We build gas panels for chip-making tools and need a small mechanical pressure gauge for their high-purity nitrogen and argon lines.
It reads both vacuum and pressure, and joins the line at its back.

1. Volume: 3,000 a year.
2. Range -0.1 to +0.2 MPa, marked every 0.01 MPa, with zero standing out. Marks at least 1.2 mm apart at the pointer's end. Error within 3% of span.
3. It mates with our 1/4 inch metal-gasket face seal through a captive female nut: 9/16-18 UNF, 19.05 mm across flats. The sealing bead lies on a 7.85 mm circle, its crest 12.7 mm behind the nut's mouth. The gasket is 11.9 x 5.6 x 0.7 mm.
4. The fitter must be able to set the dial upright at any nut position, and draw the nut back 4 mm.
5. At most 32 mm wide and high, and 52 mm from front to nut mouth.
6. At most 75 g, since it hangs from the joint alone.
7. Service to 0.2 MPa, proof 0.3 MPa.
8. No rubber, plating or lubricant may touch the gas. Helium leak at most 1e-9 std cm3/s. Trapped gas at most 1 cm3, for quick purging.
9. Ambient -40 to 60 C. No electrical supply.
10. It survives 150 N sideways at its front edge and a 50 N thumb on the window.
11. If gas breaks into the housing, it must escape to the rear, away from the reader.
12. The maker is a precision instrument shop. Its travelling tube-weld heads need 10 mm of free tube, and a dozen gauges a day are adjusted by hand.

**Design reasoning**

**What the dial asks of the works**

Thirty divisions at 1.2 mm make 36 mm of arc at the pointer's end. I choose a housing 28 mm across, which leaves some of the 32 mm for a nut below its middle. After case wall, window seat and tick length the pointer is 8.8 mm long, so it must sweep at least 235 degrees. I take 270 degrees: 9 degrees a division, or 1.38 mm at the tip. Zero then stands 90 degrees from the vacuum end.

With no power and no rubber in the gas, the sensing element has to be an elastic metal one, closed by welds.

**A C-shaped tube and gears, against a coil**

A flat tube bent to an arc opens under pressure and closes under vacuum, so one element covers both sides of zero. I choose a section of 8 x 1 mm with 0.1 mm wall, at 11.5 mm radius over 240 degrees. I estimate that it opens by 2.2% of its arc over the span, or 5.3 degrees. The tip swings about the arc's centroid, 14.5 mm away, and so travels 14.5 x 0.0925 = 1.34 mm.

A long coil could drive the pointer directly, without gears. At 2.2% it would need 270 / 0.022 = 12,300 degrees of tube, or 34 turns. Each turn holds 0.44 cm3, so two turns with their fitting already break the 1 cm3 limit. The C and a geared movement win.

The tube is 316L, cold drawn for strength. Rolling it to one radius strains it by 0.5 / 11.5 = 4.3%.

**From 1.34 mm to 270 degrees**

A link pulls a crank of 1.95 mm and swings a toothed sector 40 degrees. The sector is 10 teeth of a 54-tooth wheel and drives an 8-tooth pinion: 40 x 6.75 = 270 degrees. Module 0.3 puts the axes 9.3 mm apart, which fits inside the case, in front of the tube.

Nickel silver plates carry stainless pivots, a pair that can run dry. A hairspring, wound half a turn at zero, holds the teeth on one flank and hides backlash.

Tube walls vary, so every gauge needs its span set. The crank pin sits on a sector tail with a loop of 0.6 mm wide strip, which pliers open or close. The lug that carries the link's other pin is welded to the tube's cap only after the sector is held at zero.

The two pillars between the plates also stop the sector's arm, 6 degrees past each scale end. On the pressure side that is about 0.245 MPa. At proof the tip is held back by some 0.25 mm. Taking the tube as a curved beam, its stiffness is EI / 8.2R³, about 4.8 N/mm, so the link carries roughly 1.2 N. I design the movement for 2 N.

**A gas path of welds**

The socket carries everything. Gas passes the gland's 4.6 mm bore, the room under the socket's lid, a slanted 1 mm duct and a 0.6 mm feed hole into the tube. Socket, gland, lid, tube and cap are all 316L. Four welds without filler close the path.

Gland and socket cannot be one piece: the nut's 9.1 mm back bore passes over neither the 12.65 mm collar nor the 17.6 mm socket. A weld around the neck, the usual answer, fails here, because only 5.1 mm lies between nut and case and the weld head needs 10. So the gland's tail enters the socket by 7 mm and is laser welded from inside, through the open bore. The lid then shuts that bore. At the tube, a lip 0.2 mm thick and 0.3 mm high is melted down to leave no crevice.

**The stem sits low to let a burst out**

A 6 mm rubber plug in the back plate blows out if the tube fails. The feed hole has a hundredth of the plug hole's area, so it throttles the inflow. On a centred stem the nut's skirt would reach 8 mm up and cover the plug's flange, which starts at 5.05 mm. Setting the stem 3.7 mm low brings the skirt to 4.3 mm. The nut is round over its rear part for the same reason: a hexagon there would reach the flange when drawn back.

The plug has a 0.4 mm pinhole. A sealed case warmed from 20 to 60 C would gain 0.1 x 40/293 = 0.014 MPa, more than a division.

**Case and window**

The case is a 304 tube turned to 27.3 mm outside and 25.6 mm inside, which keeps mass down; the nut alone takes about 21 g. It slides over the finished works and is welded to the back plate.

The glass is 1.5 mm thick and rests on an aluminium spacer. An EPDM O-ring is wedged between the glass's bevel, the case and the bezel's lip. The bezel is 0.3 mm sheet, its edge rolled into a groove. A screwed bezel would need a thicker wall than the 0.55 mm that remains at the window, and so more width and mass. The groove leaves only 0.35 mm, but the spacer stands right behind it and backs the wall while the edge is rolled.

**How the pieces are made**

At 3,000 a year nothing justifies casting or moulding tools.

- Round pieces are turned, with related faces in one chucking. The socket is also milled and drilled.
- Movement plates, sector, link, lug, cap, dial and pointer are laser cut from sheet. Pivot holes are reamed, teeth hobbed.
- The bezel is drawn in a simple press tool, so it keeps one thickness and a rounded front edge.
- The nut is turned from hexagon bar, its thread silvered against galling, outside the gas.
- The sensing tube is rolled to its arc and stress relieved, the hairspring is coiled from strip, and the window is cut from sheet glass and its edge bevelled.
- O-ring, plug, dowel and screws are bought.

**Order of assembly**

Press the dowel into the socket, weld cap to tube and tube to socket. The back plate goes on from behind and is welded before the gland, whose collar would not pass its 10 mm hole. Slip the nut on the gland, weld the gland in, then the lid, and leak test.

Build the movement on the bench, screw it to the socket, and weld the lug at zero. Trim the span, fit the dial, and press on the pointer at zero. Then come case, spacer, window, O-ring, bezel and plug.

**Check against the brief**

1. Volume: met by the processes above; 3,000 over 250 working days is the dozen gauges a day that are adjusted by hand.
2. Marks: met, 1.38 mm a division against 1.2 mm. Range: not shown yet, as the tube's opening is an estimate to be tested. The loop takes up 1.8 to 2.6%; beyond that the crank must be redrawn. Error within 3%: to be tested on each gauge, at four points rising and falling.
3. Face seal: met, to the given sizes.
4. Nut: met; it turns freely and draws back 5.1 mm, against the 4 mm asked.
5. Size: met, 28 mm wide and 28.7 mm high with a nut corner pointing down; 45.7 mm long, against 32, 32 and 52 mm.
6. Mass: met, about 64 g of 75 g.
7. Service and proof pressure: to be tested. I estimate 240 MPa in the tube wall at proof, well below the yield of the quarter-hard tube. But the welds soften its ends to a yield of about 170 MPa, so the stress there must be worked out first.
8. Wetted materials: met, all bare 316L. Trapped gas: met, 0.33 in the gland, 0.10 in the socket and 0.29 in the tube, about 0.72 cm3 of 1 cm3. Leak rate: to be tested on every gauge.
9. Temperature: to be tested. At -40 C the tube is some 2.4% stiffer, which takes 1.6% of span out of the 3% error; the rest must be budgeted. No supply is needed.
10. Side load: to be tested. The gland's tail sees 150 x 20 / 26.8 = 112 MPa, below the 170 MPa or so at which soft 316L yields, but the back plate is pierced by three holes and needs its stress worked out, then a trial. Thumb load: about 22 MPa in the glass under a 10 mm wide thumb, which annealed glass should carry briefly; to be tested.
11. Rearward escape: to be tested. I expect the plug to leave at about 0.1 MPa.
12. Shop limits: met. No travelling weld head is used, and span and zero are set by hand.

Weak spots that stay open: the case breathes, so damp air can enter. The welded gauge is replaced whole. The buyer must say whether both suit the panel. The dial has ticks and a zero box but no engraved figures or unit, so the reader counts from zero; both must be added. The pillars end 0.2 mm below the bridge's front face and barely enter its countersinks, so their front spigots must grow by 0.2 mm, and that riveted joint then needs a pull test.

design.py (build123d, millimetres) builds the pieces and their assembly, and ends with product, the parts list, where each made piece names the folder of its shop programs. Its other words: bodies: what moves as one, the first standing still; joins: how the copies of a body hold; joints: a tree, each at 0 in the pose drawn; holds_by: the pair that keeps a setting, or hand, or load; stops: copies that meet at the end of a range; loops: pins that close a linkage; couples: gears, screws, belts and cables; springs: their two ends; order: each copy with the way it comes from, and how far; show: about six seconds of the product at work; stands: false if it is held, hung or bolted down; mounted: what a wall, door or bench holds; flexes: a piece that bends as the hinge; part_of: the larger machine; yearly: how many are made in a year; spec: the ratings, loads, sizes and flows of such a product.

FILE: design.py
"""Ultra-high-purity compound gauge, -0.1 to 0.2 MPa, with a 1/4 inch female face seal on its lower back."""
from math import acos, asin, atan2, cos, degrees, hypot, pi, radians, sin, sqrt, tan

from build123d import *


# Levels (_Z) run along the gauge's axis, from the back of the case toward the window.
UP = (Align.CENTER, Align.CENTER, Align.MIN)
DOWN = (Align.CENTER, Align.CENTER, Align.MAX)
WELD_FIT, PLAY, SLIP = 0.02, 0.04, 0.06  # on the diameter: thin welds; running, soldered or riveted; slid into place
BREAK, FINE_BREAK = 0.2, 0.1


def polar(radius, angle):
    return Vector(radius, 0).rotate(Axis.Z, angle)


def heading(way):
    return degrees(atan2(way.Y, way.X))


# Case, bezel and back plate
LENGTH, CASE_D = 20, 27.3
BEZEL_D, BEZEL_L, BEZEL_R, OPENING_D = 28, 3.2, 0.6, 23
BEZEL_T, ROLL_L, GROOVE_D = 0.3, 0.8, 26.9  # the bezel's edge is rolled into a groove in the case
RIM_D, RIM_T, RIM_R = 27.8, 1.2, 0.5
CASE_BORE, SEAT_D = 25.6, 26.2
BACK_T = 1.6
BEZEL_BORE, LIP_Z = BEZEL_D - 2 * BEZEL_T, LENGTH - BEZEL_T
EDGE_Z = LENGTH - BEZEL_L
GROOVE = [(CASE_D, EDGE_Z + ROLL_L * (CASE_D - GROOVE_D) / (BEZEL_BORE - GROOVE_D)), (GROOVE_D, EDGE_Z), (GROOVE_D, EDGE_Z - BREAK), (CASE_D, EDGE_Z - 2 * BREAK)]

# Blow-out plug: the case breathes through its pinhole, and a burst tube throws it out backward, away from the reader
PLUG_D, PLUG_Y, PLUG_WALL, PLUG_FLANGE_D, PINHOLE_D = 6, 8.8, 0.5, 7.5, 0.4
PLUG_BARB, PLUG_SINK = 0.3, 0.5  # a soft bead behind a countersink

# Window: the bezel's lip lands on the case and wedges the O-ring, by a quarter, between the glass's bevel and the case's bore
SPACER_BORE, SPACER_L = 24.4, 1.8
WINDOW_D, WINDOW_T, WINDOW_BEVEL, WINDOW_GAP = 25.3, 1.5, 0.7, 0.8
RING_BORE, RING_CORD, RING_SQUEEZED = 23.5, 1.5, 1.15
WINDOW_Z = LIP_Z - WINDOW_GAP - WINDOW_T
SPACER_Z = WINDOW_Z - SPACER_L

# Nut: face seal 1/4 female, 9/16-18 UNF
STEM_Y, MOUTH_Z = -3.7, -25.7
NUT_AF, HEX_L, HEX_FACE_D, HEX_CONE = 19.05, 11.3, 18.8, 30
SHOULDER_L, SHOULDER_R = 12.5, 0.5
NUT_L, SKIRT_D, NUT_BORE = 20.6, 16, 9.1  # a round skirt makes up the standard length
THREAD_D, THREAD_PITCH, THREAD_L = 14.29, 1.411, 9
MOUTH_D, CORE_D, RUN_OUT = 15, 12.8, 2.1  # the thread runs out into the core, which guides the gasket to the bead
PORT_D, PORT_AT = 1.5, 14.3  # leak test ports
STEM = Vector(0, STEM_Y)

# Gland: face seal 1/4; lengths from the bead's crest. Its neck runs unbroken to the case, and its tail is welded inside the socket
BEAD_DEPTH, BEAD_D, BEAD_H, BEAD_R = 12.7, 7.85, 0.4, 1
HEAD_D, HEAD_L, COLLAR_D, COLLAR_END = 11.4, 2.8, 12.65, 4.8
NECK_D, STEM_D, STEM_L, GLAND_BORE = 8.9, 7, 7, 4.6
BEAD_W = 2 * sqrt(BEAD_R**2 - (BEAD_R - BEAD_H) ** 2)
BEAD_Z = MOUTH_Z + BEAD_DEPTH
NECK_END = -BEAD_Z
GLAND_L = NECK_END + STEM_L

# Bourdon tube, a plain C: over 0.3 MPa it opens by 2.2% of its arc and draws the link 1.4, which swings the sector 40 and the pointer 270 degrees
TUBE_W, TUBE_T, TUBE_WALL = 8, 1, 0.1
TUBE_Z, TUBE_R, TUBE_ARC = 6, 11.5, 240  # clockwise from the bottom of the case
TIP_ANGLE = 270 - TUBE_ARC
TIP_POLE = polar(TUBE_R * sin(radians(TUBE_ARC / 2)) / radians(TUBE_ARC / 2), TIP_ANGLE + TUBE_ARC / 2)  # the tip swings about the arc's centroid

# Socket: the tube stands in a raised nozzle, whose thin lip is melted down to the tube's end, so that no crevice is left
SOCKET_D, BOSS_D = 17.6, 10
NOZZLE_WALL, NOZZLE_LIP, NOZZLE_FOOT = 0.2, 0.3, 0.5
NOTCH_X, NOTCH_Y = -1.6, -5.5  # from here a slope of 45 degrees lets the beam in to the tube's inner flank
DUCT_D, DUCT_SLOPE, FEED_D, FEED_L = 1, 25, 0.6, 2.2  # gas holes from the bore to the nozzle; the feed throttles a burst
LID_D, LID_T, LID_SUNK = 7.3, 0.5, 0.2  # shuts the bore over the gland's weld
DOWEL_D, DOWEL_L, DOWEL_HOLE, DOWEL = 1.5, 4, 1.6, Vector(7, 0)  # keys the back plate, so that the dial is centred in the case
MOUNT_D, MOUNT_PITCH, MOUNT_DEPTH = 1.6, 0.35, 3
MOUNT_HOLE, MOUNT_HEAD_D, MOUNT_HEAD_H = 1.7, 3.2, 1.3
MOUNT_R, MOUNT_ANGLES = 7, (162, 308)
MOUNTS = [polar(MOUNT_R, angle) for angle in MOUNT_ANGLES]
ROOT = Vector(0, -TUBE_R - STEM_Y, TUBE_Z)
ELBOW = ROOT + Vector(FEED_L, 0)
DUCT_WAY = Vector(1, 0).rotate(Axis.Y, DUCT_SLOPE).rotate(Axis.Z, heading(ELBOW))
DUCT_L = (hypot(ELBOW.X, ELBOW.Y) - (STEM_D - DUCT_D) / 2) / cos(radians(DUCT_SLOPE))
NUT_TRAVEL = -MOUTH_Z - NUT_L

# Dial: a tick every 0.01 MPa, and a box at zero
DIAL_Z, DIAL_HOLE = 14.8, 5.4
DIAL_D, DIAL_T, NOTCH_W = 25, 0.5, 1.2
SWEEP, SCALE_START, ZERO = 270, 225, 135
DIVISIONS, MAJOR_EVERY = 30, 5
SCALE_R, MAJOR_R, MINOR_R, BOX_R = 10.1, 7.9, 8.8, 7.6
BOLD, BOX_LINE = 0.5, 0.4
FINE, ENGRAVED = 0.3, DIAL_T / 4  # one stroke of the engraving beam
SCREW_R, SCREW_ANGLE, SCREW_HEAD_D, SCREW_HEAD_H = 3.2, 20, 1.7, 0.35
SCREW_D, SCREW_PITCH, SCREW_L = 1, 0.25, 1.5
DIVISION = SWEEP / DIVISIONS
SCALE_ARCS = [(SCALE_R, BOLD, SCALE_START - SWEEP / 2, SWEEP), (BOX_R + BOX_LINE, BOX_LINE, ZERO, 2 * DIVISION)]  # radius, width, middle, angle
DIAL_SCREWS = [polar(SCREW_R, SCREW_ANGLE + turn) for turn in (0, 180)]

# Pointer and hub
POINTER_Z, POINTER_T, POINTER_L = 16, 0.3, 8.8
EYE_D, BLADE_W, POINT_W = 5.6, 1.4, 0.6
TAIL_L, TAIL_ROOT_W, TAIL_W = 4.3, 2.2, 3.8
HUB_D, HUB_H, HUB_CHAMFER, HUB_BORE = 4.4, 0.7, 0.3, 0.9
HUB_SHANK_D, HUB_STAKE_D, HUB_STAKE_H = 3, 3.3, 0.15  # only the shank's rim is staked, well away from the bore
PIPE_D, PIPE_L, HUB_GRIP = 1.6, 1.2, 0.015  # the hub's pipe is pressed down to a shoulder on the spindle
HUB_Z = POINTER_Z + POINTER_T
SHOULDER_Z = HUB_Z - PIPE_L

# Movement: plates and gears
PLATE_T, BRIDGE_T, PLATE_GAP, PLATE_EDGE = 0.8, 1, 2.7, 1.8
PIVOT_D, JOURNAL_D, END_SHAKE = 0.7, 1.3, 0.1
MODULE, PRESSURE_ANGLE, SHIFT, BACKLASH = 0.3, 20, 0.5, 0.03
PINION_TEETH, SECTOR_TEETH, SECTOR_CUT = 8, 54, 10  # the sector is 10 teeth of a wheel of 54
PINION_D, PINION_W, COLLET_D = 3.2, 1.6, 1.6
SPINDLE_END_Z, SPINDLE_LEAD = 16.6, 0.25
SECTOR_Z, SECTOR_T, RIM_IN_R, ARM_W = 12.2, 0.5, 6.7, 1.8
ARBOR_D, ARBOR_COLLAR_D = 1, 1.6
CRANK, CRANK_ANGLE, CRANK_EYE_D = 1.95, 15, 1.4
LOOP_W, LOOP_GAP, LOOP_L = 0.6, 0.9, 1.6  # span is trimmed under pressure by bending this loop in the sector's tail: crank 1.6 to 2.35
BRIDGE_NOSE = 1  # the bridge ends so far past the arbor, and leaves the loop open to the pliers
CENTRES, RATIO = MODULE * (PINION_TEETH + SECTOR_TEETH) / 2, SECTOR_TEETH / PINION_TEETH
SECTOR_R = MODULE * (SECTOR_TEETH / 2 + 1 - SHIFT)
BRIDGE_Z = DIAL_Z - BRIDGE_T
FLOOR_Z = BRIDGE_Z - PLATE_GAP
BASE_Z = FLOOR_Z - PLATE_T
LID_Z = BASE_Z - LID_SUNK - LID_T
PIVOT_L = PLATE_T - BREAK  # short of the socket behind the plate
ARBOR = Vector(CENTRES, 0)
SECTOR_TURN = (SCALE_START - SWEEP / 2 - ZERO) / RATIO  # at zero, from mid-scale
PINION_TURN = 180 / PINION_TEETH - SECTOR_TURN * RATIO

# Pillars: they also stop the sector's arm, 40 pointer degrees past each end of the scale
PILLAR_D, SPIGOT_D, STAKE_D = 2.2, 1.4, 1.9
PILLAR_REACH, STOP_SWING = 5, 26
PILLAR_ANGLE = STOP_SWING + degrees(asin((ARM_W + PILLAR_D) / 2 / PILLAR_REACH))
PILLARS = [ARBOR - polar(PILLAR_REACH, side * PILLAR_ANGLE) for side in (-1, 1)]
SECTOR_RANGE = [side * STOP_SWING - SECTOR_TURN for side in (-1, 1)]

# Hairspring: wound up half a turn; its ends are lapped round the pinion's shaft and a pillar, and welded
HAIR_Z, HAIR_T, HAIR_W = 11.65, 0.05, 0.15
HAIR_PITCH, HAIR_TURNS, HAIR_PRELOAD, HAIR_WRAP = 0.4, 7, 180, 90
HAIR_BOW, HAIR_FREE_BOW = 6, 20  # the tail is bowed back against the winding, so that the turns stay apart
HAIR_R, HAIR_WRAP_R = (COLLET_D + HAIR_T) / 2, (PILLAR_D + HAIR_T) / 2
HAIR_RADII = [HAIR_R + k * HAIR_PITCH / 2 for k in range(2 * HAIR_TURNS + 1)]
HAIR_LEAN = acos((HAIR_RADII[-1] + HAIR_WRAP_R) * cos(radians(HAIR_BOW / 2)) / PILLARS[0].length) - radians(HAIR_BOW / 2)
HAIR_TAIL_R = HAIR_WRAP_R + PILLARS[0].length * sin(HAIR_LEAN) / sin(radians(HAIR_BOW))
HAIR_TURN = heading(PILLARS[0]) - degrees(HAIR_LEAN) + 180
HAIR_END = PILLARS[0] + polar(HAIR_WRAP_R, HAIR_TURN - HAIR_BOW)

# Tip cap, link and pins. The link is riveted to sector and lug on the bench; the lug finds its place on the cap's flag and is welded there
CAP_T, CAP_W, CAP_R, CAP_LAP = 0.5, 1.8, 11.2, 0.1
CAP_BEND_R, FLAG_L = 0.5, 1.3
LUG_W, LUG_PIN = 1.4, -1.4
LINK_T, LINK_W, LINK_HOLE, LINK_FLOAT = 0.5, 1.8, 1.2, 0.2
PIN_D, PIN_HEAD_D, PIN_HEAD_H = 0.5, 1.8, 0.2
PIN_STAKE_D, PIN_STAKE_H = 0.9, 0.15  # spun over, and smaller than the journal, which so keeps its size
LINK_Z = SECTOR_Z + SECTOR_T
CAP_H = SECTOR_Z - (TUBE_Z - TUBE_W / 2 - CAP_LAP)
TIP_PIN = Vector(CAP_R, LUG_PIN).rotate(Axis.Z, TIP_ANGLE)
CRANK_PIN = ARBOR + polar(CRANK, CRANK_ANGLE + SECTOR_TURN)
LINK_L = (TIP_PIN - CRANK_PIN).length


def tip_swing(sector_swing):
    """How far the tube's tip has swung when the sector stands so far from mid-scale."""
    arm, reach = TIP_PIN - TIP_POLE, ARBOR + polar(CRANK, CRANK_ANGLE + sector_swing) - TIP_POLE
    return heading(reach) - heading(arm) + degrees(acos((arm.length**2 + reach.length**2 - LINK_L**2) / (2 * arm.length * reach.length)))


def link_swing(sector_swing):
    """How far the link has then turned on the tip's pin."""
    swing = tip_swing(sector_swing)
    pin = TIP_POLE + (TIP_PIN - TIP_POLE).rotate(Axis.Z, swing)
    return heading(pin - ARBOR - polar(CRANK, CRANK_ANGLE + sector_swing)) - heading(TIP_PIN - CRANK_PIN) - swing


def fan(radius, middle, angle):
    with BuildSketch() as sketch:
        with BuildLine():
            arc = CenterArc((0, 0), radius, middle - angle / 2, angle)
            Polyline(arc @ 1, (0, 0), arc @ 0)
        make_face()
    return sketch.sketch


def tooth_gap(teeth, shift):
    """One involute gap, centred on +X."""
    pitch_r, slope = MODULE * teeth / 2, radians(PRESSURE_ANGLE)
    base_r, root_r, top_r = pitch_r * cos(slope), pitch_r + MODULE * (shift - 1.25), pitch_r + MODULE * (shift + 1.02)
    width = MODULE * (pi / 2 - 2 * shift * tan(slope)) + BACKLASH

    def flank(r):
        roll = acos(min(base_r / r, 1))
        return polar(r, degrees(width / 2 / pitch_r + tan(roll) - roll - tan(slope) + slope))

    foot_r = max(base_r, root_r + MODULE / 4)
    with BuildSketch() as gap:
        with BuildLine():
            Polyline((root_r, 0), flank(root_r), flank(foot_r))
            ThreePointArc(flank(foot_r), flank((foot_r + top_r) / 2), flank(top_r))
            Line(flank(top_r), (top_r + MODULE, 0))
            mirror(about=Plane.XZ)
        make_face()
    return gap.sketch


def make_case():
    with BuildPart() as case:
        with BuildSketch(Plane.XZ) as wall:
            Polygon((CASE_BORE / 2, RIM_T), (CASE_D / 2, RIM_T), *((d / 2, z) for d, z in reversed(GROOVE)), (CASE_D / 2, LIP_Z),
                    (SEAT_D / 2, LIP_Z), (SEAT_D / 2, SPACER_Z), (CASE_BORE / 2, SPACER_Z), align=None)
            chamfer([wall.vertices().group_by(Axis.Y)[end].sort_by(Axis.X)[-1] for end in (0, -1)], BREAK)
        revolve(axis=Axis.Z)
    return case.part


def make_bezel(mouth_d=GROOVE_D):
    outer, inner, knuckle = BEZEL_D / 2, BEZEL_BORE / 2, ROLL_L - BEZEL_L
    with BuildPart() as bezel:
        with BuildSketch(Plane.XZ) as wall:
            Polygon((OPENING_D / 2, 0), (OPENING_D / 2, -BEZEL_T), (inner, -BEZEL_T), (inner, knuckle), (mouth_d / 2, -BEZEL_L),
                    (mouth_d / 2 + BEZEL_T, -BEZEL_L), (outer, knuckle), (outer, 0), align=None)
            fillet(wall.vertices().sort_by_distance((outer, 0))[0], BEZEL_R)
            fillet(wall.vertices().sort_by_distance((inner, -BEZEL_T))[0], BEZEL_R - BEZEL_T)
        revolve(axis=Axis.Z)
    return bezel.part


def make_blow_out_plug():
    r, crest = PLUG_D / 2, BACK_T - PLUG_SINK + PLUG_BARB
    with BuildPart() as plug:
        Cylinder(PLUG_FLANGE_D / 2, PLUG_WALL, align=DOWN)
        with BuildSketch(Plane.XZ):
            Polygon((r - PLUG_WALL, 0), (r, 0), (r, crest - PLUG_BARB), (r + PLUG_BARB, crest), (r - FINE_BREAK, crest + PLUG_BARB),
                    (r - PLUG_WALL, crest + PLUG_BARB), align=None)
        revolve(axis=Axis.Z)
        Hole(PINHOLE_D / 2)
    return plug.part


def make_back_plate():
    with BuildPart() as back:
        Cylinder(RIM_D / 2, RIM_T, align=UP)
        fillet(back.edges().sort_by(Axis.Z)[0], RIM_R)
        Cylinder((CASE_BORE - SLIP) / 2, BACK_T, align=UP)
        chamfer(back.edges().sort_by(Axis.Z)[-1], FINE_BREAK)
        with Locations((0, STEM_Y, BACK_T)):
            CounterSinkHole(BOSS_D / 2, BOSS_D / 2 + BREAK, counter_sink_angle=90)
        with Locations(STEM + DOWEL):
            Hole(DOWEL_HOLE / 2)
        with Locations((0, PLUG_Y, BACK_T)):
            CounterSinkHole(PLUG_D / 2, PLUG_D / 2 + PLUG_SINK, counter_sink_angle=90)
    return back.part


def make_window():
    with BuildPart() as window:
        Cylinder(WINDOW_D / 2, WINDOW_T, align=UP)
        chamfer(window.edges().sort_by(Axis.Z)[-1], WINDOW_BEVEL)
    return window.part


def make_o_ring():
    with BuildPart() as ring:
        Torus((RING_BORE + RING_CORD) / 2, RING_CORD / 2)
    return ring.part


def make_spacer():
    with BuildPart() as spacer:
        Cylinder((SEAT_D - SLIP) / 2, SPACER_L, align=UP)
        chamfer(spacer.edges().sort_by(Axis.Z)[0], FINE_BREAK)
        Hole(SPACER_BORE / 2)
    return spacer.part


def make_nut():
    corner_r = NUT_AF / sqrt(3) + BREAK
    cone = (corner_r - HEX_FACE_D / 2) * tan(radians(HEX_CONE))
    with BuildPart() as nut:
        with BuildSketch(Plane.XZ) as body:
            Polygon((0, 0), (HEX_FACE_D / 2, 0), (corner_r, cone), (corner_r, HEX_L - cone), (HEX_FACE_D / 2, HEX_L),
                    (HEX_FACE_D / 2, SHOULDER_L), (SKIRT_D / 2, SHOULDER_L), (SKIRT_D / 2, NUT_L), (0, NUT_L), align=None)
            fillet([corner for corner in body.vertices() if corner.X > 0 and corner.Y > HEX_L + BREAK], SHOULDER_R)
        revolve(axis=Axis.Z)
        with BuildSketch():
            RegularPolygon(NUT_AF / 2, 6, major_radius=False)
        extrude(amount=NUT_L, mode=Mode.INTERSECT)
        with Locations(Plane.YX.offset(-BEAD_DEPTH - COLLAR_END)):
            CounterSinkHole(NUT_BORE / 2, NUT_BORE / 2 + BREAK, counter_sink_angle=90)
        Cylinder(CORE_D / 2, BEAD_DEPTH + COLLAR_END, align=UP, mode=Mode.SUBTRACT)
        with Locations(Plane.YX):
            CounterSinkHole(THREAD_D / 2, MOUTH_D / 2, THREAD_L, 90)
        with Locations((0, 0, THREAD_L)):
            Cone(THREAD_D / 2, CORE_D / 2, RUN_OUT, align=UP, mode=Mode.SUBTRACT)
        with BuildSketch(Plane.XZ):
            with Locations((0, PORT_AT)):
                Circle(PORT_D / 2)
        extrude(amount=NUT_AF, both=True, mode=Mode.SUBTRACT)
    return nut.part


def make_gland():
    tail = (STEM_D - PLAY) / 2
    with BuildPart() as gland:
        with BuildSketch(Plane.XZ) as body:
            Polygon((GLAND_BORE / 2, BEAD_H), (HEAD_D / 2, BEAD_H), (HEAD_D / 2, HEAD_L), (COLLAR_D / 2, HEAD_L), (COLLAR_D / 2, COLLAR_END),
                    (NECK_D / 2, COLLAR_END), (NECK_D / 2, NECK_END), (tail, NECK_END), (tail, GLAND_L), (GLAND_BORE / 2, GLAND_L), align=None)
            chamfer(body.vertices().group_by(Axis.X)[-1], BREAK)
            with Locations((BEAD_D / 2, BEAD_R)):
                Circle(BEAD_R)
        revolve(axis=Axis.Z)
    return gland.part


def make_socket():
    root = Plane(ROOT, x_dir=(0, 0, 1), z_dir=(-1, 0, 0))
    with BuildPart() as socket:
        with BuildSketch(Plane.XZ) as body:
            Polygon((STEM_D / 2, 0), ((BOSS_D - PLAY) / 2, 0), ((BOSS_D - PLAY) / 2, BACK_T), (SOCKET_D / 2, BACK_T), (SOCKET_D / 2, BASE_Z),
                    (LID_D / 2, BASE_Z), (LID_D / 2, LID_Z), (STEM_D / 2, LID_Z), align=None)
            chamfer([body.vertices().sort_by_distance((0, 0))[0], *body.vertices().group_by(Axis.X)[-1]], BREAK)
        revolve(axis=Axis.Z)
        with BuildSketch():
            Polygon((NOZZLE_FOOT, -SOCKET_D), (NOZZLE_FOOT, NOTCH_Y), (NOTCH_X, NOTCH_Y), (NOTCH_X - SOCKET_D, NOTCH_Y + SOCKET_D), align=None)
        extrude(amount=BASE_Z, mode=Mode.SUBTRACT)
        with BuildSketch(root.offset(-NOZZLE_FOOT)):
            SlotOverall(TUBE_W + 2 * NOZZLE_WALL, TUBE_T + 2 * NOZZLE_WALL)
        extrude(amount=NOZZLE_FOOT + NOZZLE_LIP)
        with BuildSketch(root):
            SlotOverall(TUBE_W + WELD_FIT, TUBE_T + WELD_FIT)
        extrude(amount=NOZZLE_LIP, mode=Mode.SUBTRACT)
        with Locations(root):
            Hole(FEED_D / 2, FEED_L)
        with Locations(Plane(ELBOW, z_dir=DUCT_WAY)):
            Cylinder(DUCT_D / 2, DUCT_L, align=DOWN, mode=Mode.SUBTRACT)
        with Locations(Plane.XY.offset(BASE_Z)), Locations(*MOUNTS):
            Hole(MOUNT_D / 2, MOUNT_DEPTH)
            Hole((MOUNT_D - MOUNT_PITCH) / 2, MOUNT_DEPTH + 2 * MOUNT_PITCH)
        with Locations(DOWEL):
            Cylinder(DOWEL_D / 2, DOWEL_L + DOWEL_D, align=UP, mode=Mode.SUBTRACT)
    return socket.part


def make_socket_lid():
    with BuildPart() as lid:
        Cylinder((LID_D - WELD_FIT) / 2, LID_T, align=UP)
    return lid.part


def make_dowel():
    with BuildPart() as dowel:
        Cylinder(DOWEL_D / 2, DOWEL_L, align=UP)
        chamfer(dowel.edges().filter_by(GeomType.CIRCLE), DOWEL_D / 10)
    return dowel.part


def make_bourdon_tube():
    with BuildPart() as tube:
        with BuildSketch(Plane.YZ), Locations((-TUBE_R, 0)):
            SlotOverall(TUBE_W, TUBE_T, rotation=90)
            SlotOverall(TUBE_W - 2 * TUBE_WALL, TUBE_T - 2 * TUBE_WALL, rotation=90, mode=Mode.SUBTRACT)
        revolve(axis=-Axis.Z, revolution_arc=TUBE_ARC)
    return tube.part


def make_tip_cap():
    with BuildPart() as cap:
        with BuildSketch(Plane.YZ) as angle:
            Polygon((-CAP_T, -CAP_H), (0, -CAP_H), (0, -CAP_T), (FLAG_L, -CAP_T), (FLAG_L, 0), (-CAP_T, 0), align=None)
            fillet(angle.vertices().sort_by_distance((0, -CAP_T))[0], CAP_BEND_R)
            fillet(angle.vertices().sort_by_distance((-CAP_T, 0))[0], CAP_BEND_R + CAP_T)
        extrude(amount=CAP_W / 2, both=True)
        with Locations((0, FLAG_L)):
            Cylinder(CAP_W / 2, CAP_T, align=DOWN)
    return cap.part


def make_tip_lug():
    with BuildPart() as lug:
        with BuildSketch():
            SlotCenterPoint((0, (FLAG_L - LUG_PIN) / 2), (0, 0), LUG_W)
        extrude(amount=SECTOR_T)
        Hole(PIN_D / 2)
    return lug.part


def make_link():
    with BuildPart() as link:
        with BuildSketch():
            SlotCenterToCenter(LINK_L, LINK_W)
            with GridLocations(LINK_L, 0, 2, 1):
                Circle(LINK_HOLE / 2, mode=Mode.SUBTRACT)
        extrude(amount=LINK_T)
    return link.part


def make_link_pin():
    with BuildPart() as pin:
        Cylinder(PIN_D / 2, SECTOR_T, align=DOWN)
        Cylinder((LINK_HOLE - PLAY) / 2, LINK_T + LINK_FLOAT, align=UP)
        with Locations((0, 0, LINK_T + LINK_FLOAT)):
            Cylinder(PIN_HEAD_D / 2, PIN_HEAD_H, align=UP)
        with Locations((0, 0, -SECTOR_T)):  # riveted over
            Cylinder(PIN_STAKE_D / 2, PIN_STAKE_H, align=DOWN)
    return pin.part


def sector_outline():
    with BuildSketch() as tail:
        with Locations((CRANK - (LOOP_GAP + LOOP_W) / 2, 0)):
            SlotCenterToCenter(2 * LOOP_L, LOOP_GAP + 2 * LOOP_W, 90)
            SlotCenterToCenter(2 * LOOP_L, LOOP_GAP, 90, mode=Mode.SUBTRACT)
        split(bisect_by=Plane.XZ)
        with Locations((CRANK, 0)):
            Circle(CRANK_EYE_D / 2)
    with BuildSketch() as outline:
        add(fan(SECTOR_R, 180, SECTOR_CUT * 360 / SECTOR_TEETH))
        Circle(RIM_IN_R, mode=Mode.SUBTRACT)
        Rectangle(RIM_IN_R + BREAK, ARM_W, align=(Align.MAX, Align.CENTER))
        Circle(ARM_W / 2)
        add(tail.sketch, rotation=CRANK_ANGLE)
    return outline.sketch


def make_sector():
    with BuildPart() as sector:
        extrude(sector_outline(), SECTOR_T)
        Hole(ARBOR_D / 2)
        with Locations(polar(CRANK, CRANK_ANGLE)):
            Hole(PIN_D / 2)
        gap = tooth_gap(SECTOR_TEETH, -SHIFT)
        with BuildSketch(), PolarLocations(0, SECTOR_TEETH):
            add(gap)
        extrude(amount=SECTOR_T, mode=Mode.SUBTRACT)
    return sector.part


def make_arbor():
    with BuildPart() as arbor:
        with Locations((0, 0, -PIVOT_L)):
            Cylinder((PIVOT_D - PLAY) / 2, PLATE_GAP + 2 * PIVOT_L, align=UP)
        chamfer(arbor.edges().filter_by(GeomType.CIRCLE), FINE_BREAK)
        with Locations((0, 0, END_SHAKE)):
            Cylinder((ARBOR_D - PLAY) / 2, PLATE_GAP - 2 * END_SHAKE, align=UP)
            Cylinder(ARBOR_COLLAR_D / 2, SECTOR_Z - FLOOR_Z - END_SHAKE, align=UP)
    return arbor.part


def make_pinion():
    seat = (HUB_BORE + HUB_GRIP) / 2
    with BuildPart() as pinion:
        gap = tooth_gap(PINION_TEETH, SHIFT)
        with BuildSketch(Plane.XY.offset(PLATE_GAP - BREAK - PINION_W)):
            Circle(PINION_D / 2)
            with PolarLocations(0, PINION_TEETH):
                add(gap, mode=Mode.SUBTRACT)
        extrude(amount=PINION_W)
        with Locations((0, 0, END_SHAKE)):
            Cylinder(COLLET_D / 2, PLATE_GAP - 2 * END_SHAKE, align=UP)
            Cylinder((PIVOT_D - PLAY) / 2, PIVOT_L + END_SHAKE, align=DOWN)
        chamfer(pinion.edges().sort_by(Axis.Z)[0], FINE_BREAK)
        with Locations((0, 0, SHOULDER_Z - FLOOR_Z)):
            Cylinder((JOURNAL_D - PLAY) / 2, SHOULDER_Z - BRIDGE_Z + END_SHAKE, align=DOWN)
            Cylinder(seat, SPINDLE_END_Z - SPINDLE_LEAD - SHOULDER_Z, align=UP)
        with Locations((0, 0, SPINDLE_END_Z - FLOOR_Z)):
            Cone(seat, seat - FINE_BREAK, SPINDLE_LEAD, align=DOWN)
    return pinion.part


def make_hairspring():
    with BuildPart() as spring:
        with BuildLine():
            coil = CenterArc((0, 0), HAIR_R, 0, 180)
            for radius in HAIR_RADII[1:]:
                coil = JernArc(coil @ 1, coil % 1, radius, 180)
            tail = JernArc(coil @ 1, coil % 1, HAIR_TAIL_R, -HAIR_BOW)
            JernArc(tail @ 1, tail % 1, HAIR_WRAP_R, -HAIR_WRAP)
        with BuildSketch(Plane.XZ), Locations((HAIR_R, 0)):
            Rectangle(HAIR_T, HAIR_W)
        sweep()
    return spring.part


def make_base_plate():
    mounts = [STEM + at for at in MOUNTS]
    with BuildPart() as plate:
        with BuildSketch():
            Polygon(*mounts, ARBOR, PILLARS[0], align=None)
            offset(amount=PLATE_EDGE)
        extrude(amount=PLATE_T)
        with Locations(*mounts):
            Hole(MOUNT_HOLE / 2)
        with Locations((0, 0), ARBOR):
            Hole(PIVOT_D / 2)
        with Locations(*PILLARS), Locations(Plane.YX):
            CounterSinkHole(SPIGOT_D / 2, STAKE_D / 2, counter_sink_angle=90)
    return plate.part


def make_bridge():
    with BuildPart() as bridge:
        with BuildSketch():
            Polygon(DIAL_SCREWS[1], PILLARS[1], (CENTRES + BRIDGE_NOSE - PLATE_EDGE, 0), PILLARS[0], polar(SCREW_R, ZERO), align=None)
            offset(amount=PLATE_EDGE)
        extrude(amount=BRIDGE_T)
        Hole(JOURNAL_D / 2)
        with Locations(ARBOR):
            Hole(PIVOT_D / 2)
        with Locations(*DIAL_SCREWS):
            Hole(SCREW_D / 2)
        with Locations(Plane.XY.offset(BRIDGE_T)), Locations(*PILLARS):
            CounterSinkHole(SPIGOT_D / 2, STAKE_D / 2, counter_sink_angle=90)
    return bridge.part


def make_pillar():
    with BuildPart() as pillar:
        Cylinder(PILLAR_D / 2, PLATE_GAP / 2, align=UP)
        Cylinder(SPIGOT_D / 2, PLATE_GAP / 2 + PLATE_T, align=UP)
        with Locations((0, 0, PLATE_GAP / 2 + PLATE_T)):
            Cone(SPIGOT_D / 2, STAKE_D / 2, (STAKE_D - SPIGOT_D) / 2, align=DOWN)
        mirror(about=Plane.XY)
    return pillar.part


def ticks():
    """Angle, inner radius and width of each tick. The two beside zero are the sides of the zero box."""
    angles = [SCALE_START - k * DIVISION for k in range(DIVISIONS + 1)]
    return [(angle, *((BOX_R, BOX_LINE) if abs(angle - ZERO) == DIVISION else (MINOR_R, FINE) if k % MAJOR_EVERY else (MAJOR_R, BOLD)))
            for k, angle in enumerate(angles) if angle != ZERO]


def make_dial():
    with BuildPart() as dial:
        with BuildSketch():
            Circle(DIAL_D / 2)
            Circle(DIAL_HOLE / 2, mode=Mode.SUBTRACT)
            SlotCenterToCenter(2 * SCREW_R, NOTCH_W, SCREW_ANGLE, mode=Mode.SUBTRACT)
        extrude(amount=DIAL_T)
        with BuildSketch(Plane.XY.offset(DIAL_T)):
            for radius, width, middle, angle in SCALE_ARCS:
                add(fan(radius, middle, angle))
                Circle(radius - width, mode=Mode.SUBTRACT)
            for angle, inner, width in ticks():
                with PolarLocations(inner, 1, angle):
                    Rectangle(SCALE_R - inner, width, align=(Align.MIN, Align.CENTER))
        extrude(amount=-ENGRAVED, mode=Mode.SUBTRACT)
    return dial.part


def make_pointer():
    point = POINTER_L - POINT_W / 2
    with BuildPart() as pointer:
        with BuildSketch():
            Polygon((0, TAIL_ROOT_W / 2), (-TAIL_L, TAIL_W / 2), (-TAIL_L, -TAIL_W / 2), (0, -TAIL_ROOT_W / 2), align=None)
            Circle(TAIL_L, mode=Mode.INTERSECT)
            Circle(EYE_D / 2)
            Polygon((0, -BLADE_W / 2), (point, -POINT_W / 2), (point, POINT_W / 2), (0, BLADE_W / 2), align=None)
            with Locations((point, 0)):
                Circle(POINT_W / 2)
        extrude(amount=POINTER_T)
        Hole(HUB_SHANK_D / 2)
    return pointer.part


def make_hub():
    with BuildPart() as hub:
        Cylinder(HUB_D / 2, HUB_H, align=UP)
        chamfer(hub.edges().sort_by(Axis.Z)[-1], HUB_CHAMFER)
        Cylinder(HUB_SHANK_D / 2, POINTER_T, align=DOWN)
        with Locations((0, 0, -POINTER_T)):  # staked over the pointer
            Cylinder(HUB_STAKE_D / 2, HUB_STAKE_H, align=DOWN)
        Cylinder(PIPE_D / 2, PIPE_L, align=DOWN)
        Hole(HUB_BORE / 2)
    return hub.part


def pan_screw(d, length, head_d, head_h):
    with BuildPart() as screw:
        Cylinder(head_d / 2, head_h, align=UP)
        fillet(screw.edges().sort_by(Axis.Z)[-1], head_h / 2)
        Cylinder(d / 2, length, align=DOWN)
        with BuildSketch(Plane.XY.offset(head_h)):
            for turn in (0, 90):
                Rectangle(d, d / 4, turn)
        extrude(amount=-0.7 * head_h, mode=Mode.SUBTRACT)
    return screw.part


def make_dial_screw():
    return pan_screw(SCREW_D, SCREW_L, SCREW_HEAD_D, SCREW_HEAD_H)


def make_base_screw():
    return pan_screw(MOUNT_D, MOUNT_DEPTH, MOUNT_HEAD_D, MOUNT_HEAD_H)


GAUGE = Pos(0, LENGTH, BEZEL_D / 2) * Rot(90, 0, 0)
FRONT, BACK = [0, -1, 0], [0, 1, 0]


def place(z, at=Vector(), turn=0):
    return GAUGE * Location((at.X, at.Y, z), turn)


def spot(z, at=Vector()):
    return list(place(z, at).position)


if __name__ == "__main__":
    pillar, pin, dial_screw, base_screw = make_pillar(), make_link_pin(), make_dial_screw(), make_base_screw()
    assembly = Compound(children=[
        place(0, STEM) * make_socket(),  # Socket-1
        place(BEAD_Z, STEM) * make_gland(),  # Gland-1
        place(MOUTH_Z, STEM) * make_nut(),  # Nut-1
        place(0) * make_back_plate(),  # Back plate-1
        place(BREAK, STEM + DOWEL) * make_dowel(),  # Dowel-1
        place(LID_Z, STEM) * make_socket_lid(),  # Socket lid-1
        place(TUBE_Z) * make_bourdon_tube(),  # Bourdon tube-1
        place(SECTOR_Z, polar(CAP_R, TIP_ANGLE), TIP_ANGLE) * make_tip_cap(),  # Tip cap-1
        place(SECTOR_Z, TIP_PIN, TIP_ANGLE) * make_tip_lug(),  # Tip lug-1
        place(BASE_Z) * make_base_plate(),  # Base plate-1
        *[place(FLOOR_Z + PLATE_GAP / 2, at) * pillar for at in PILLARS],  # Pillar
        *[place(FLOOR_Z, STEM + at) * base_screw for at in MOUNTS],  # Base screw
        place(FLOOR_Z, turn=PINION_TURN) * make_pinion(),  # Pinion-1
        place(HAIR_Z, turn=HAIR_TURN) * make_hairspring(),  # Hairspring-1
        place(FLOOR_Z, ARBOR) * make_arbor(),  # Arbor-1
        place(SECTOR_Z, ARBOR, SECTOR_TURN) * make_sector(),  # Sector-1
        place(LINK_Z + LINK_FLOAT / 2, (TIP_PIN + CRANK_PIN) / 2, heading(TIP_PIN - CRANK_PIN)) * make_link(),  # Link-1
        *[place(LINK_Z, at) * pin for at in (TIP_PIN, CRANK_PIN)],  # Link pin
        place(BRIDGE_Z) * make_bridge(),  # Bridge-1
        place(DIAL_Z) * make_dial(),  # Dial-1
        *[place(DIAL_Z + DIAL_T, at) * dial_screw for at in DIAL_SCREWS],  # Dial screw
        place(POINTER_Z, turn=ZERO) * make_pointer(),  # Pointer-1
        place(HUB_Z) * make_hub(),  # Hub-1
        place(0) * make_case(),  # Case-1
        place(SPACER_Z) * make_spacer(),  # Spacer-1
        place(WINDOW_Z) * make_window(),  # Window-1
        place(LIP_Z - RING_SQUEEZED / 2) * make_o_ring(),  # O-ring-1
        place(LENGTH) * make_bezel(),  # Bezel-1
        place(0, Vector(0, PLUG_Y)) * make_blow_out_plug(),  # Blow-out plug-1
    ])


def made(name, material, finish="stainless steel", **more):
    return {name: {"folder": name.lower().replace(" ", "_"), "material": material, "finish": finish, **more}}


def put(*copies, way=FRONT, travel=25):
    return {"put": list(copies), "from": way, "travel": travel}


def across(angle):
    return [cos(radians(angle)), 0, sin(radians(angle))]


WETTED = ["Gland-1", "Socket-1", "Socket lid-1", "Bourdon tube-1", "Tip cap-1"]
product = {
    "name": "UHP compound pressure gauge with 1/4 inch female face seal",
    "yearly": 3000,
    "pieces": {
        **made("Socket", "stainless steel 316L"),  # vacuum remelted bar
        **made("Gland", "stainless steel 316L"),  # vacuum remelted bar
        **made("Socket lid", "stainless steel 316L"),
        **made("Nut", "stainless steel 316",  # cold-drawn bar, silvered inside
               threads=[{"male": False, "d": THREAD_D, "pitch": THREAD_PITCH, "from": [0, 0, 0], "to": [0, 0, THREAD_L]}]),
        **made("Back plate", "stainless steel 304", "polished stainless steel"),
        **made("Bourdon tube", "stainless steel 316L", flexible=True),  # cold drawn to quarter hard
        **made("Tip cap", "stainless steel 316L"),
        **made("Tip lug", "stainless steel 316L"),
        **made("Base plate", "nickel silver", "nickel"),
        **made("Pillar", "stainless steel 304", set=True),
        **made("Pinion", "stainless steel 304"),
        **made("Hairspring", "stainless steel 304", flexible=True),  # hard-rolled strip
        **made("Arbor", "stainless steel 303"),
        **made("Sector", "nickel silver", "nickel"),
        **made("Link", "nickel silver", "nickel"),
        **made("Link pin", "stainless steel 304", set=True),
        **made("Bridge", "nickel silver", "nickel"),
        **made("Dial", "aluminium 5052-H32", "white paint", inside="black paint"),  # the engraved ticks are filled black
        **made("Pointer", "aluminium 5052-H32", "dark grey paint"),
        **made("Hub", "nickel silver", "nickel", set=True),
        **made("Case", "stainless steel 304", "polished stainless steel"),
        **made("Spacer", "aluminium 6061-T6", "black anodised"),
        **made("Window", "soda-lime glass", "clear"),
        **made("Bezel", "stainless steel 304", "polished stainless steel", set=True),
        "O-ring": {"bought": f"ORING {RING_BORE}x{RING_CORD}", "material": "rubber EPDM"},  # 50 Shore A; drawn round, though it sits squeezed
        "Blow-out plug": {"bought": f"vented gauge blow-out plug for a {PLUG_D} mm hole, 40 Shore A", "material": "rubber EPDM", "finish": "black rubber"},
        "Dowel": {"bought": f"ISO2338 {DOWEL_D}x{DOWEL_L}", "material": "stainless steel 304"},
        "Base screw": {"bought": "ISO7045 M1.6x3", "material": "stainless steel 304"},
        "Dial screw": {"bought": "miniature pan head screw M1x1.5, stainless", "material": "stainless steel 304", "finish": "stainless steel",
                       "threads": [{"male": True, "d": SCREW_D, "pitch": SCREW_PITCH, "from": [0, 0, 0], "to": [0, 0, -SCREW_L]}]},
    },
    "bodies": {"frame": ["Socket-1"], "nut": ["Nut-1"], "tip": ["Tip cap-1", "Tip lug-1", "Link pin-1"], "link": ["Link-1"],
               "sector": ["Sector-1", "Arbor-1", "Link pin-2"], "pointer": ["Pinion-1", "Hub-1", "Pointer-1"]},
    "joins": [
        # The gas welds: pulsed laser under argon, without filler, each fused through to the wetted side
        ["Bourdon tube-1", "Socket-1", "weld"], ["Bourdon tube-1", "Tip cap-1", "weld"],  # all round, while the socket is still bare
        ["Gland-1", "Socket-1", "weld"],  # from inside, through the open bore; three stitches outside at the shoulder
        ["Socket lid-1", "Socket-1", "weld"],  # from the front; the weld takes in the ledge
        ["Back plate-1", "Socket-1", "weld"], ["Case-1", "Back plate-1", "weld"],  # laser all round
        ["Hairspring-1", "Pillar-1", "weld"],  # one laser spot, and another on the pinion's shaft
        ["Tip lug-1", "Tip cap-1", "weld"],  # two laser spots from the front, with the sector held at zero
        ["Dowel-1", "Socket-1", "press"],
        *[[f"Pillar-{n}", plate, "stake"] for n in (1, 2) for plate in ("Base plate-1", "Bridge-1")],
        ["Arbor-1", "Sector-1", "solder"], ["Link pin-1", "Tip lug-1", "stake"], ["Link pin-2", "Sector-1", "stake"],
        ["Hub-1", "Pointer-1", "stake"], ["Pinion-1", "Hub-1", "press"],
        ["Bezel-1", "Case-1", "crimp"],  # rolled in all round
        ["Blow-out plug-1", "Back plate-1", "snap"],
        *[[f"{screw}-{n}", into, "glue"] for n in (1, 2) for screw, into in (("Base screw", "Socket-1"), ("Dial screw", "Bridge-1"))],  # thread locker
    ],
    "joints": [
        # The tube bends along its whole arc
        {"name": "pressure", "type": "hinge", "on": "frame", "moves": "tip", "at": spot(TUBE_Z, TIP_POLE), "axis": FRONT,
         "range": [tip_swing(-STOP_SWING), tip_swing(STOP_SWING)], "flexes": "Bourdon tube-1", "holds_by": "load"},
        {"name": "link", "type": "hinge", "on": "tip", "moves": "link", "at": spot(LINK_Z, TIP_PIN), "axis": FRONT,
         "range": [end(map(link_swing, range(-STOP_SWING, STOP_SWING + 1))) for end in (min, max)]},
        {"name": "sector", "type": "hinge", "on": "frame", "moves": "sector", "at": spot(SECTOR_Z, ARBOR), "axis": FRONT, "range": SECTOR_RANGE},
        {"name": "pointer", "type": "hinge", "on": "frame", "moves": "pointer", "at": spot(SECTOR_Z), "axis": FRONT,
         "range": sorted(-RATIO * end for end in SECTOR_RANGE)},
        {"name": "nut", "type": "turn-slide", "on": "frame", "moves": "nut", "at": spot(BEAD_Z + COLLAR_END, STEM), "axis": FRONT,
         "range": [0, NUT_TRAVEL]},
    ],
    "springs": [{"copy": "Hairspring-1", "from": ["frame", spot(HAIR_Z, HAIR_END)], "to": ["pointer", spot(HAIR_Z, polar(HAIR_R, HAIR_TURN))]}],
    "loops": [{"between": ["link", "sector"], "at": spot(LINK_Z, CRANK_PIN), "axis": FRONT}],
    "couples": [{"follows": "pointer", "drive": "sector", "ratio": -RATIO, "between": ["Pinion-1", "Sector-1"]}],
    "stops": [{"joint": "pressure", "at": tip_swing(-STOP_SWING), "between": ["Sector-1", "Pillar-1"]},
              {"joint": "pressure", "at": tip_swing(STOP_SWING), "between": ["Sector-1", "Pillar-2"]},
              {"joint": "nut.slide", "at": 0, "between": ["Nut-1", "Gland-1"]},
              {"joint": "nut.slide", "at": NUT_TRAVEL, "between": ["Nut-1", "Back plate-1"]}],
    "order": [
        {"put": ["Socket-1"]}, put("Dowel-1", way=BACK),
        {"group": "element", "steps": [{"put": ["Bourdon tube-1"]}, put("Tip cap-1", way=across(TIP_ANGLE - 90), travel=3)]},
        {"put": ["@element"], "path": [[-1, 0, 0], [0, -20, 0]]}, put("Back plate-1", way=BACK),
        {"group": "fitting", "steps": [{"put": ["Gland-1"]}, put("Nut-1", travel=35)]},
        put("@fitting", way=BACK), put("Socket lid-1"),
        {"group": "spindle", "steps": [{"put": ["Pinion-1"]}, put("Hairspring-1", way=BACK)]},
        {"group": "lever", "steps": [{"put": ["Arbor-1"]}, put("Sector-1"), put("Link-1"), put("Link pin-2"), put("Tip lug-1", way=BACK), put("Link pin-1")]},
        {"group": "movement", "steps": [{"put": ["Base plate-1"]}, put("Pillar-1", "Pillar-2"), put("@spindle"), put("@lever"), put("Bridge-1")]},
        put("@movement"), put("Base screw-1", "Base screw-2"),
        put("Dial-1"), put("Dial screw-1", "Dial screw-2"),
        {"group": "hand", "steps": [{"put": ["Pointer-1"]}, put("Hub-1")]},
        put("@hand"), put("Case-1"), put("Spacer-1"), put("Window-1"), put("O-ring-1"), put("Bezel-1"), put("Blow-out plug-1", way=BACK, travel=4),
    ],
    "show": [{"move": {"nut.turn": 120}, "seconds": 1},
             {"move": {"pressure": tip_swing(-SWEEP / RATIO / 2)}, "seconds": 1.2},
             {"move": {"pressure": tip_swing(SWEEP / RATIO / 2)}, "seconds": 2.5},
             {"move": {"pressure": 0}, "seconds": 1.5}],
    "stands": False, "mounted": ["Gland-1"], "part_of": "gas panel",
    "spec": {"mates": [["Nut-1", "face seal 1/4 female"], ["Gland-1", "face seal 1/4 gland"]], "wetted": WETTED, "vacuum": WETTED,
             "meets": ["N2", "Ar"], "bar": 2, "mbar": 1, "range_c": [-40, 60], "size": [BEZEL_D, LENGTH - MOUTH_Z, BEZEL_D], "grams": 64,
             # Proof pressure, a hand on the case and a finger on the glass
             "loads": [{"in": "Bourdon tube-1", "bar": 3}, {"on": "Bezel-1", "newtons": 150, "way": [0, 0, -1]}, {"on": "Window-1", "newtons": 50, "way": BACK}],
             "work": [{"drive": "pressure", "by": "fluid", "out": "pointer", "travel": SWEEP}],  # over the scale; the stops lie further out
             # The gas only stands in the tube: "out" is its closed tip
             "flows": [{"of": "nitrogen", "bar": 2, "in": spot(BEAD_Z + 1, STEM), "out": spot(TUBE_Z, polar(TUBE_R, TIP_ANGLE + 5)), "bore": 0.5}]},
}
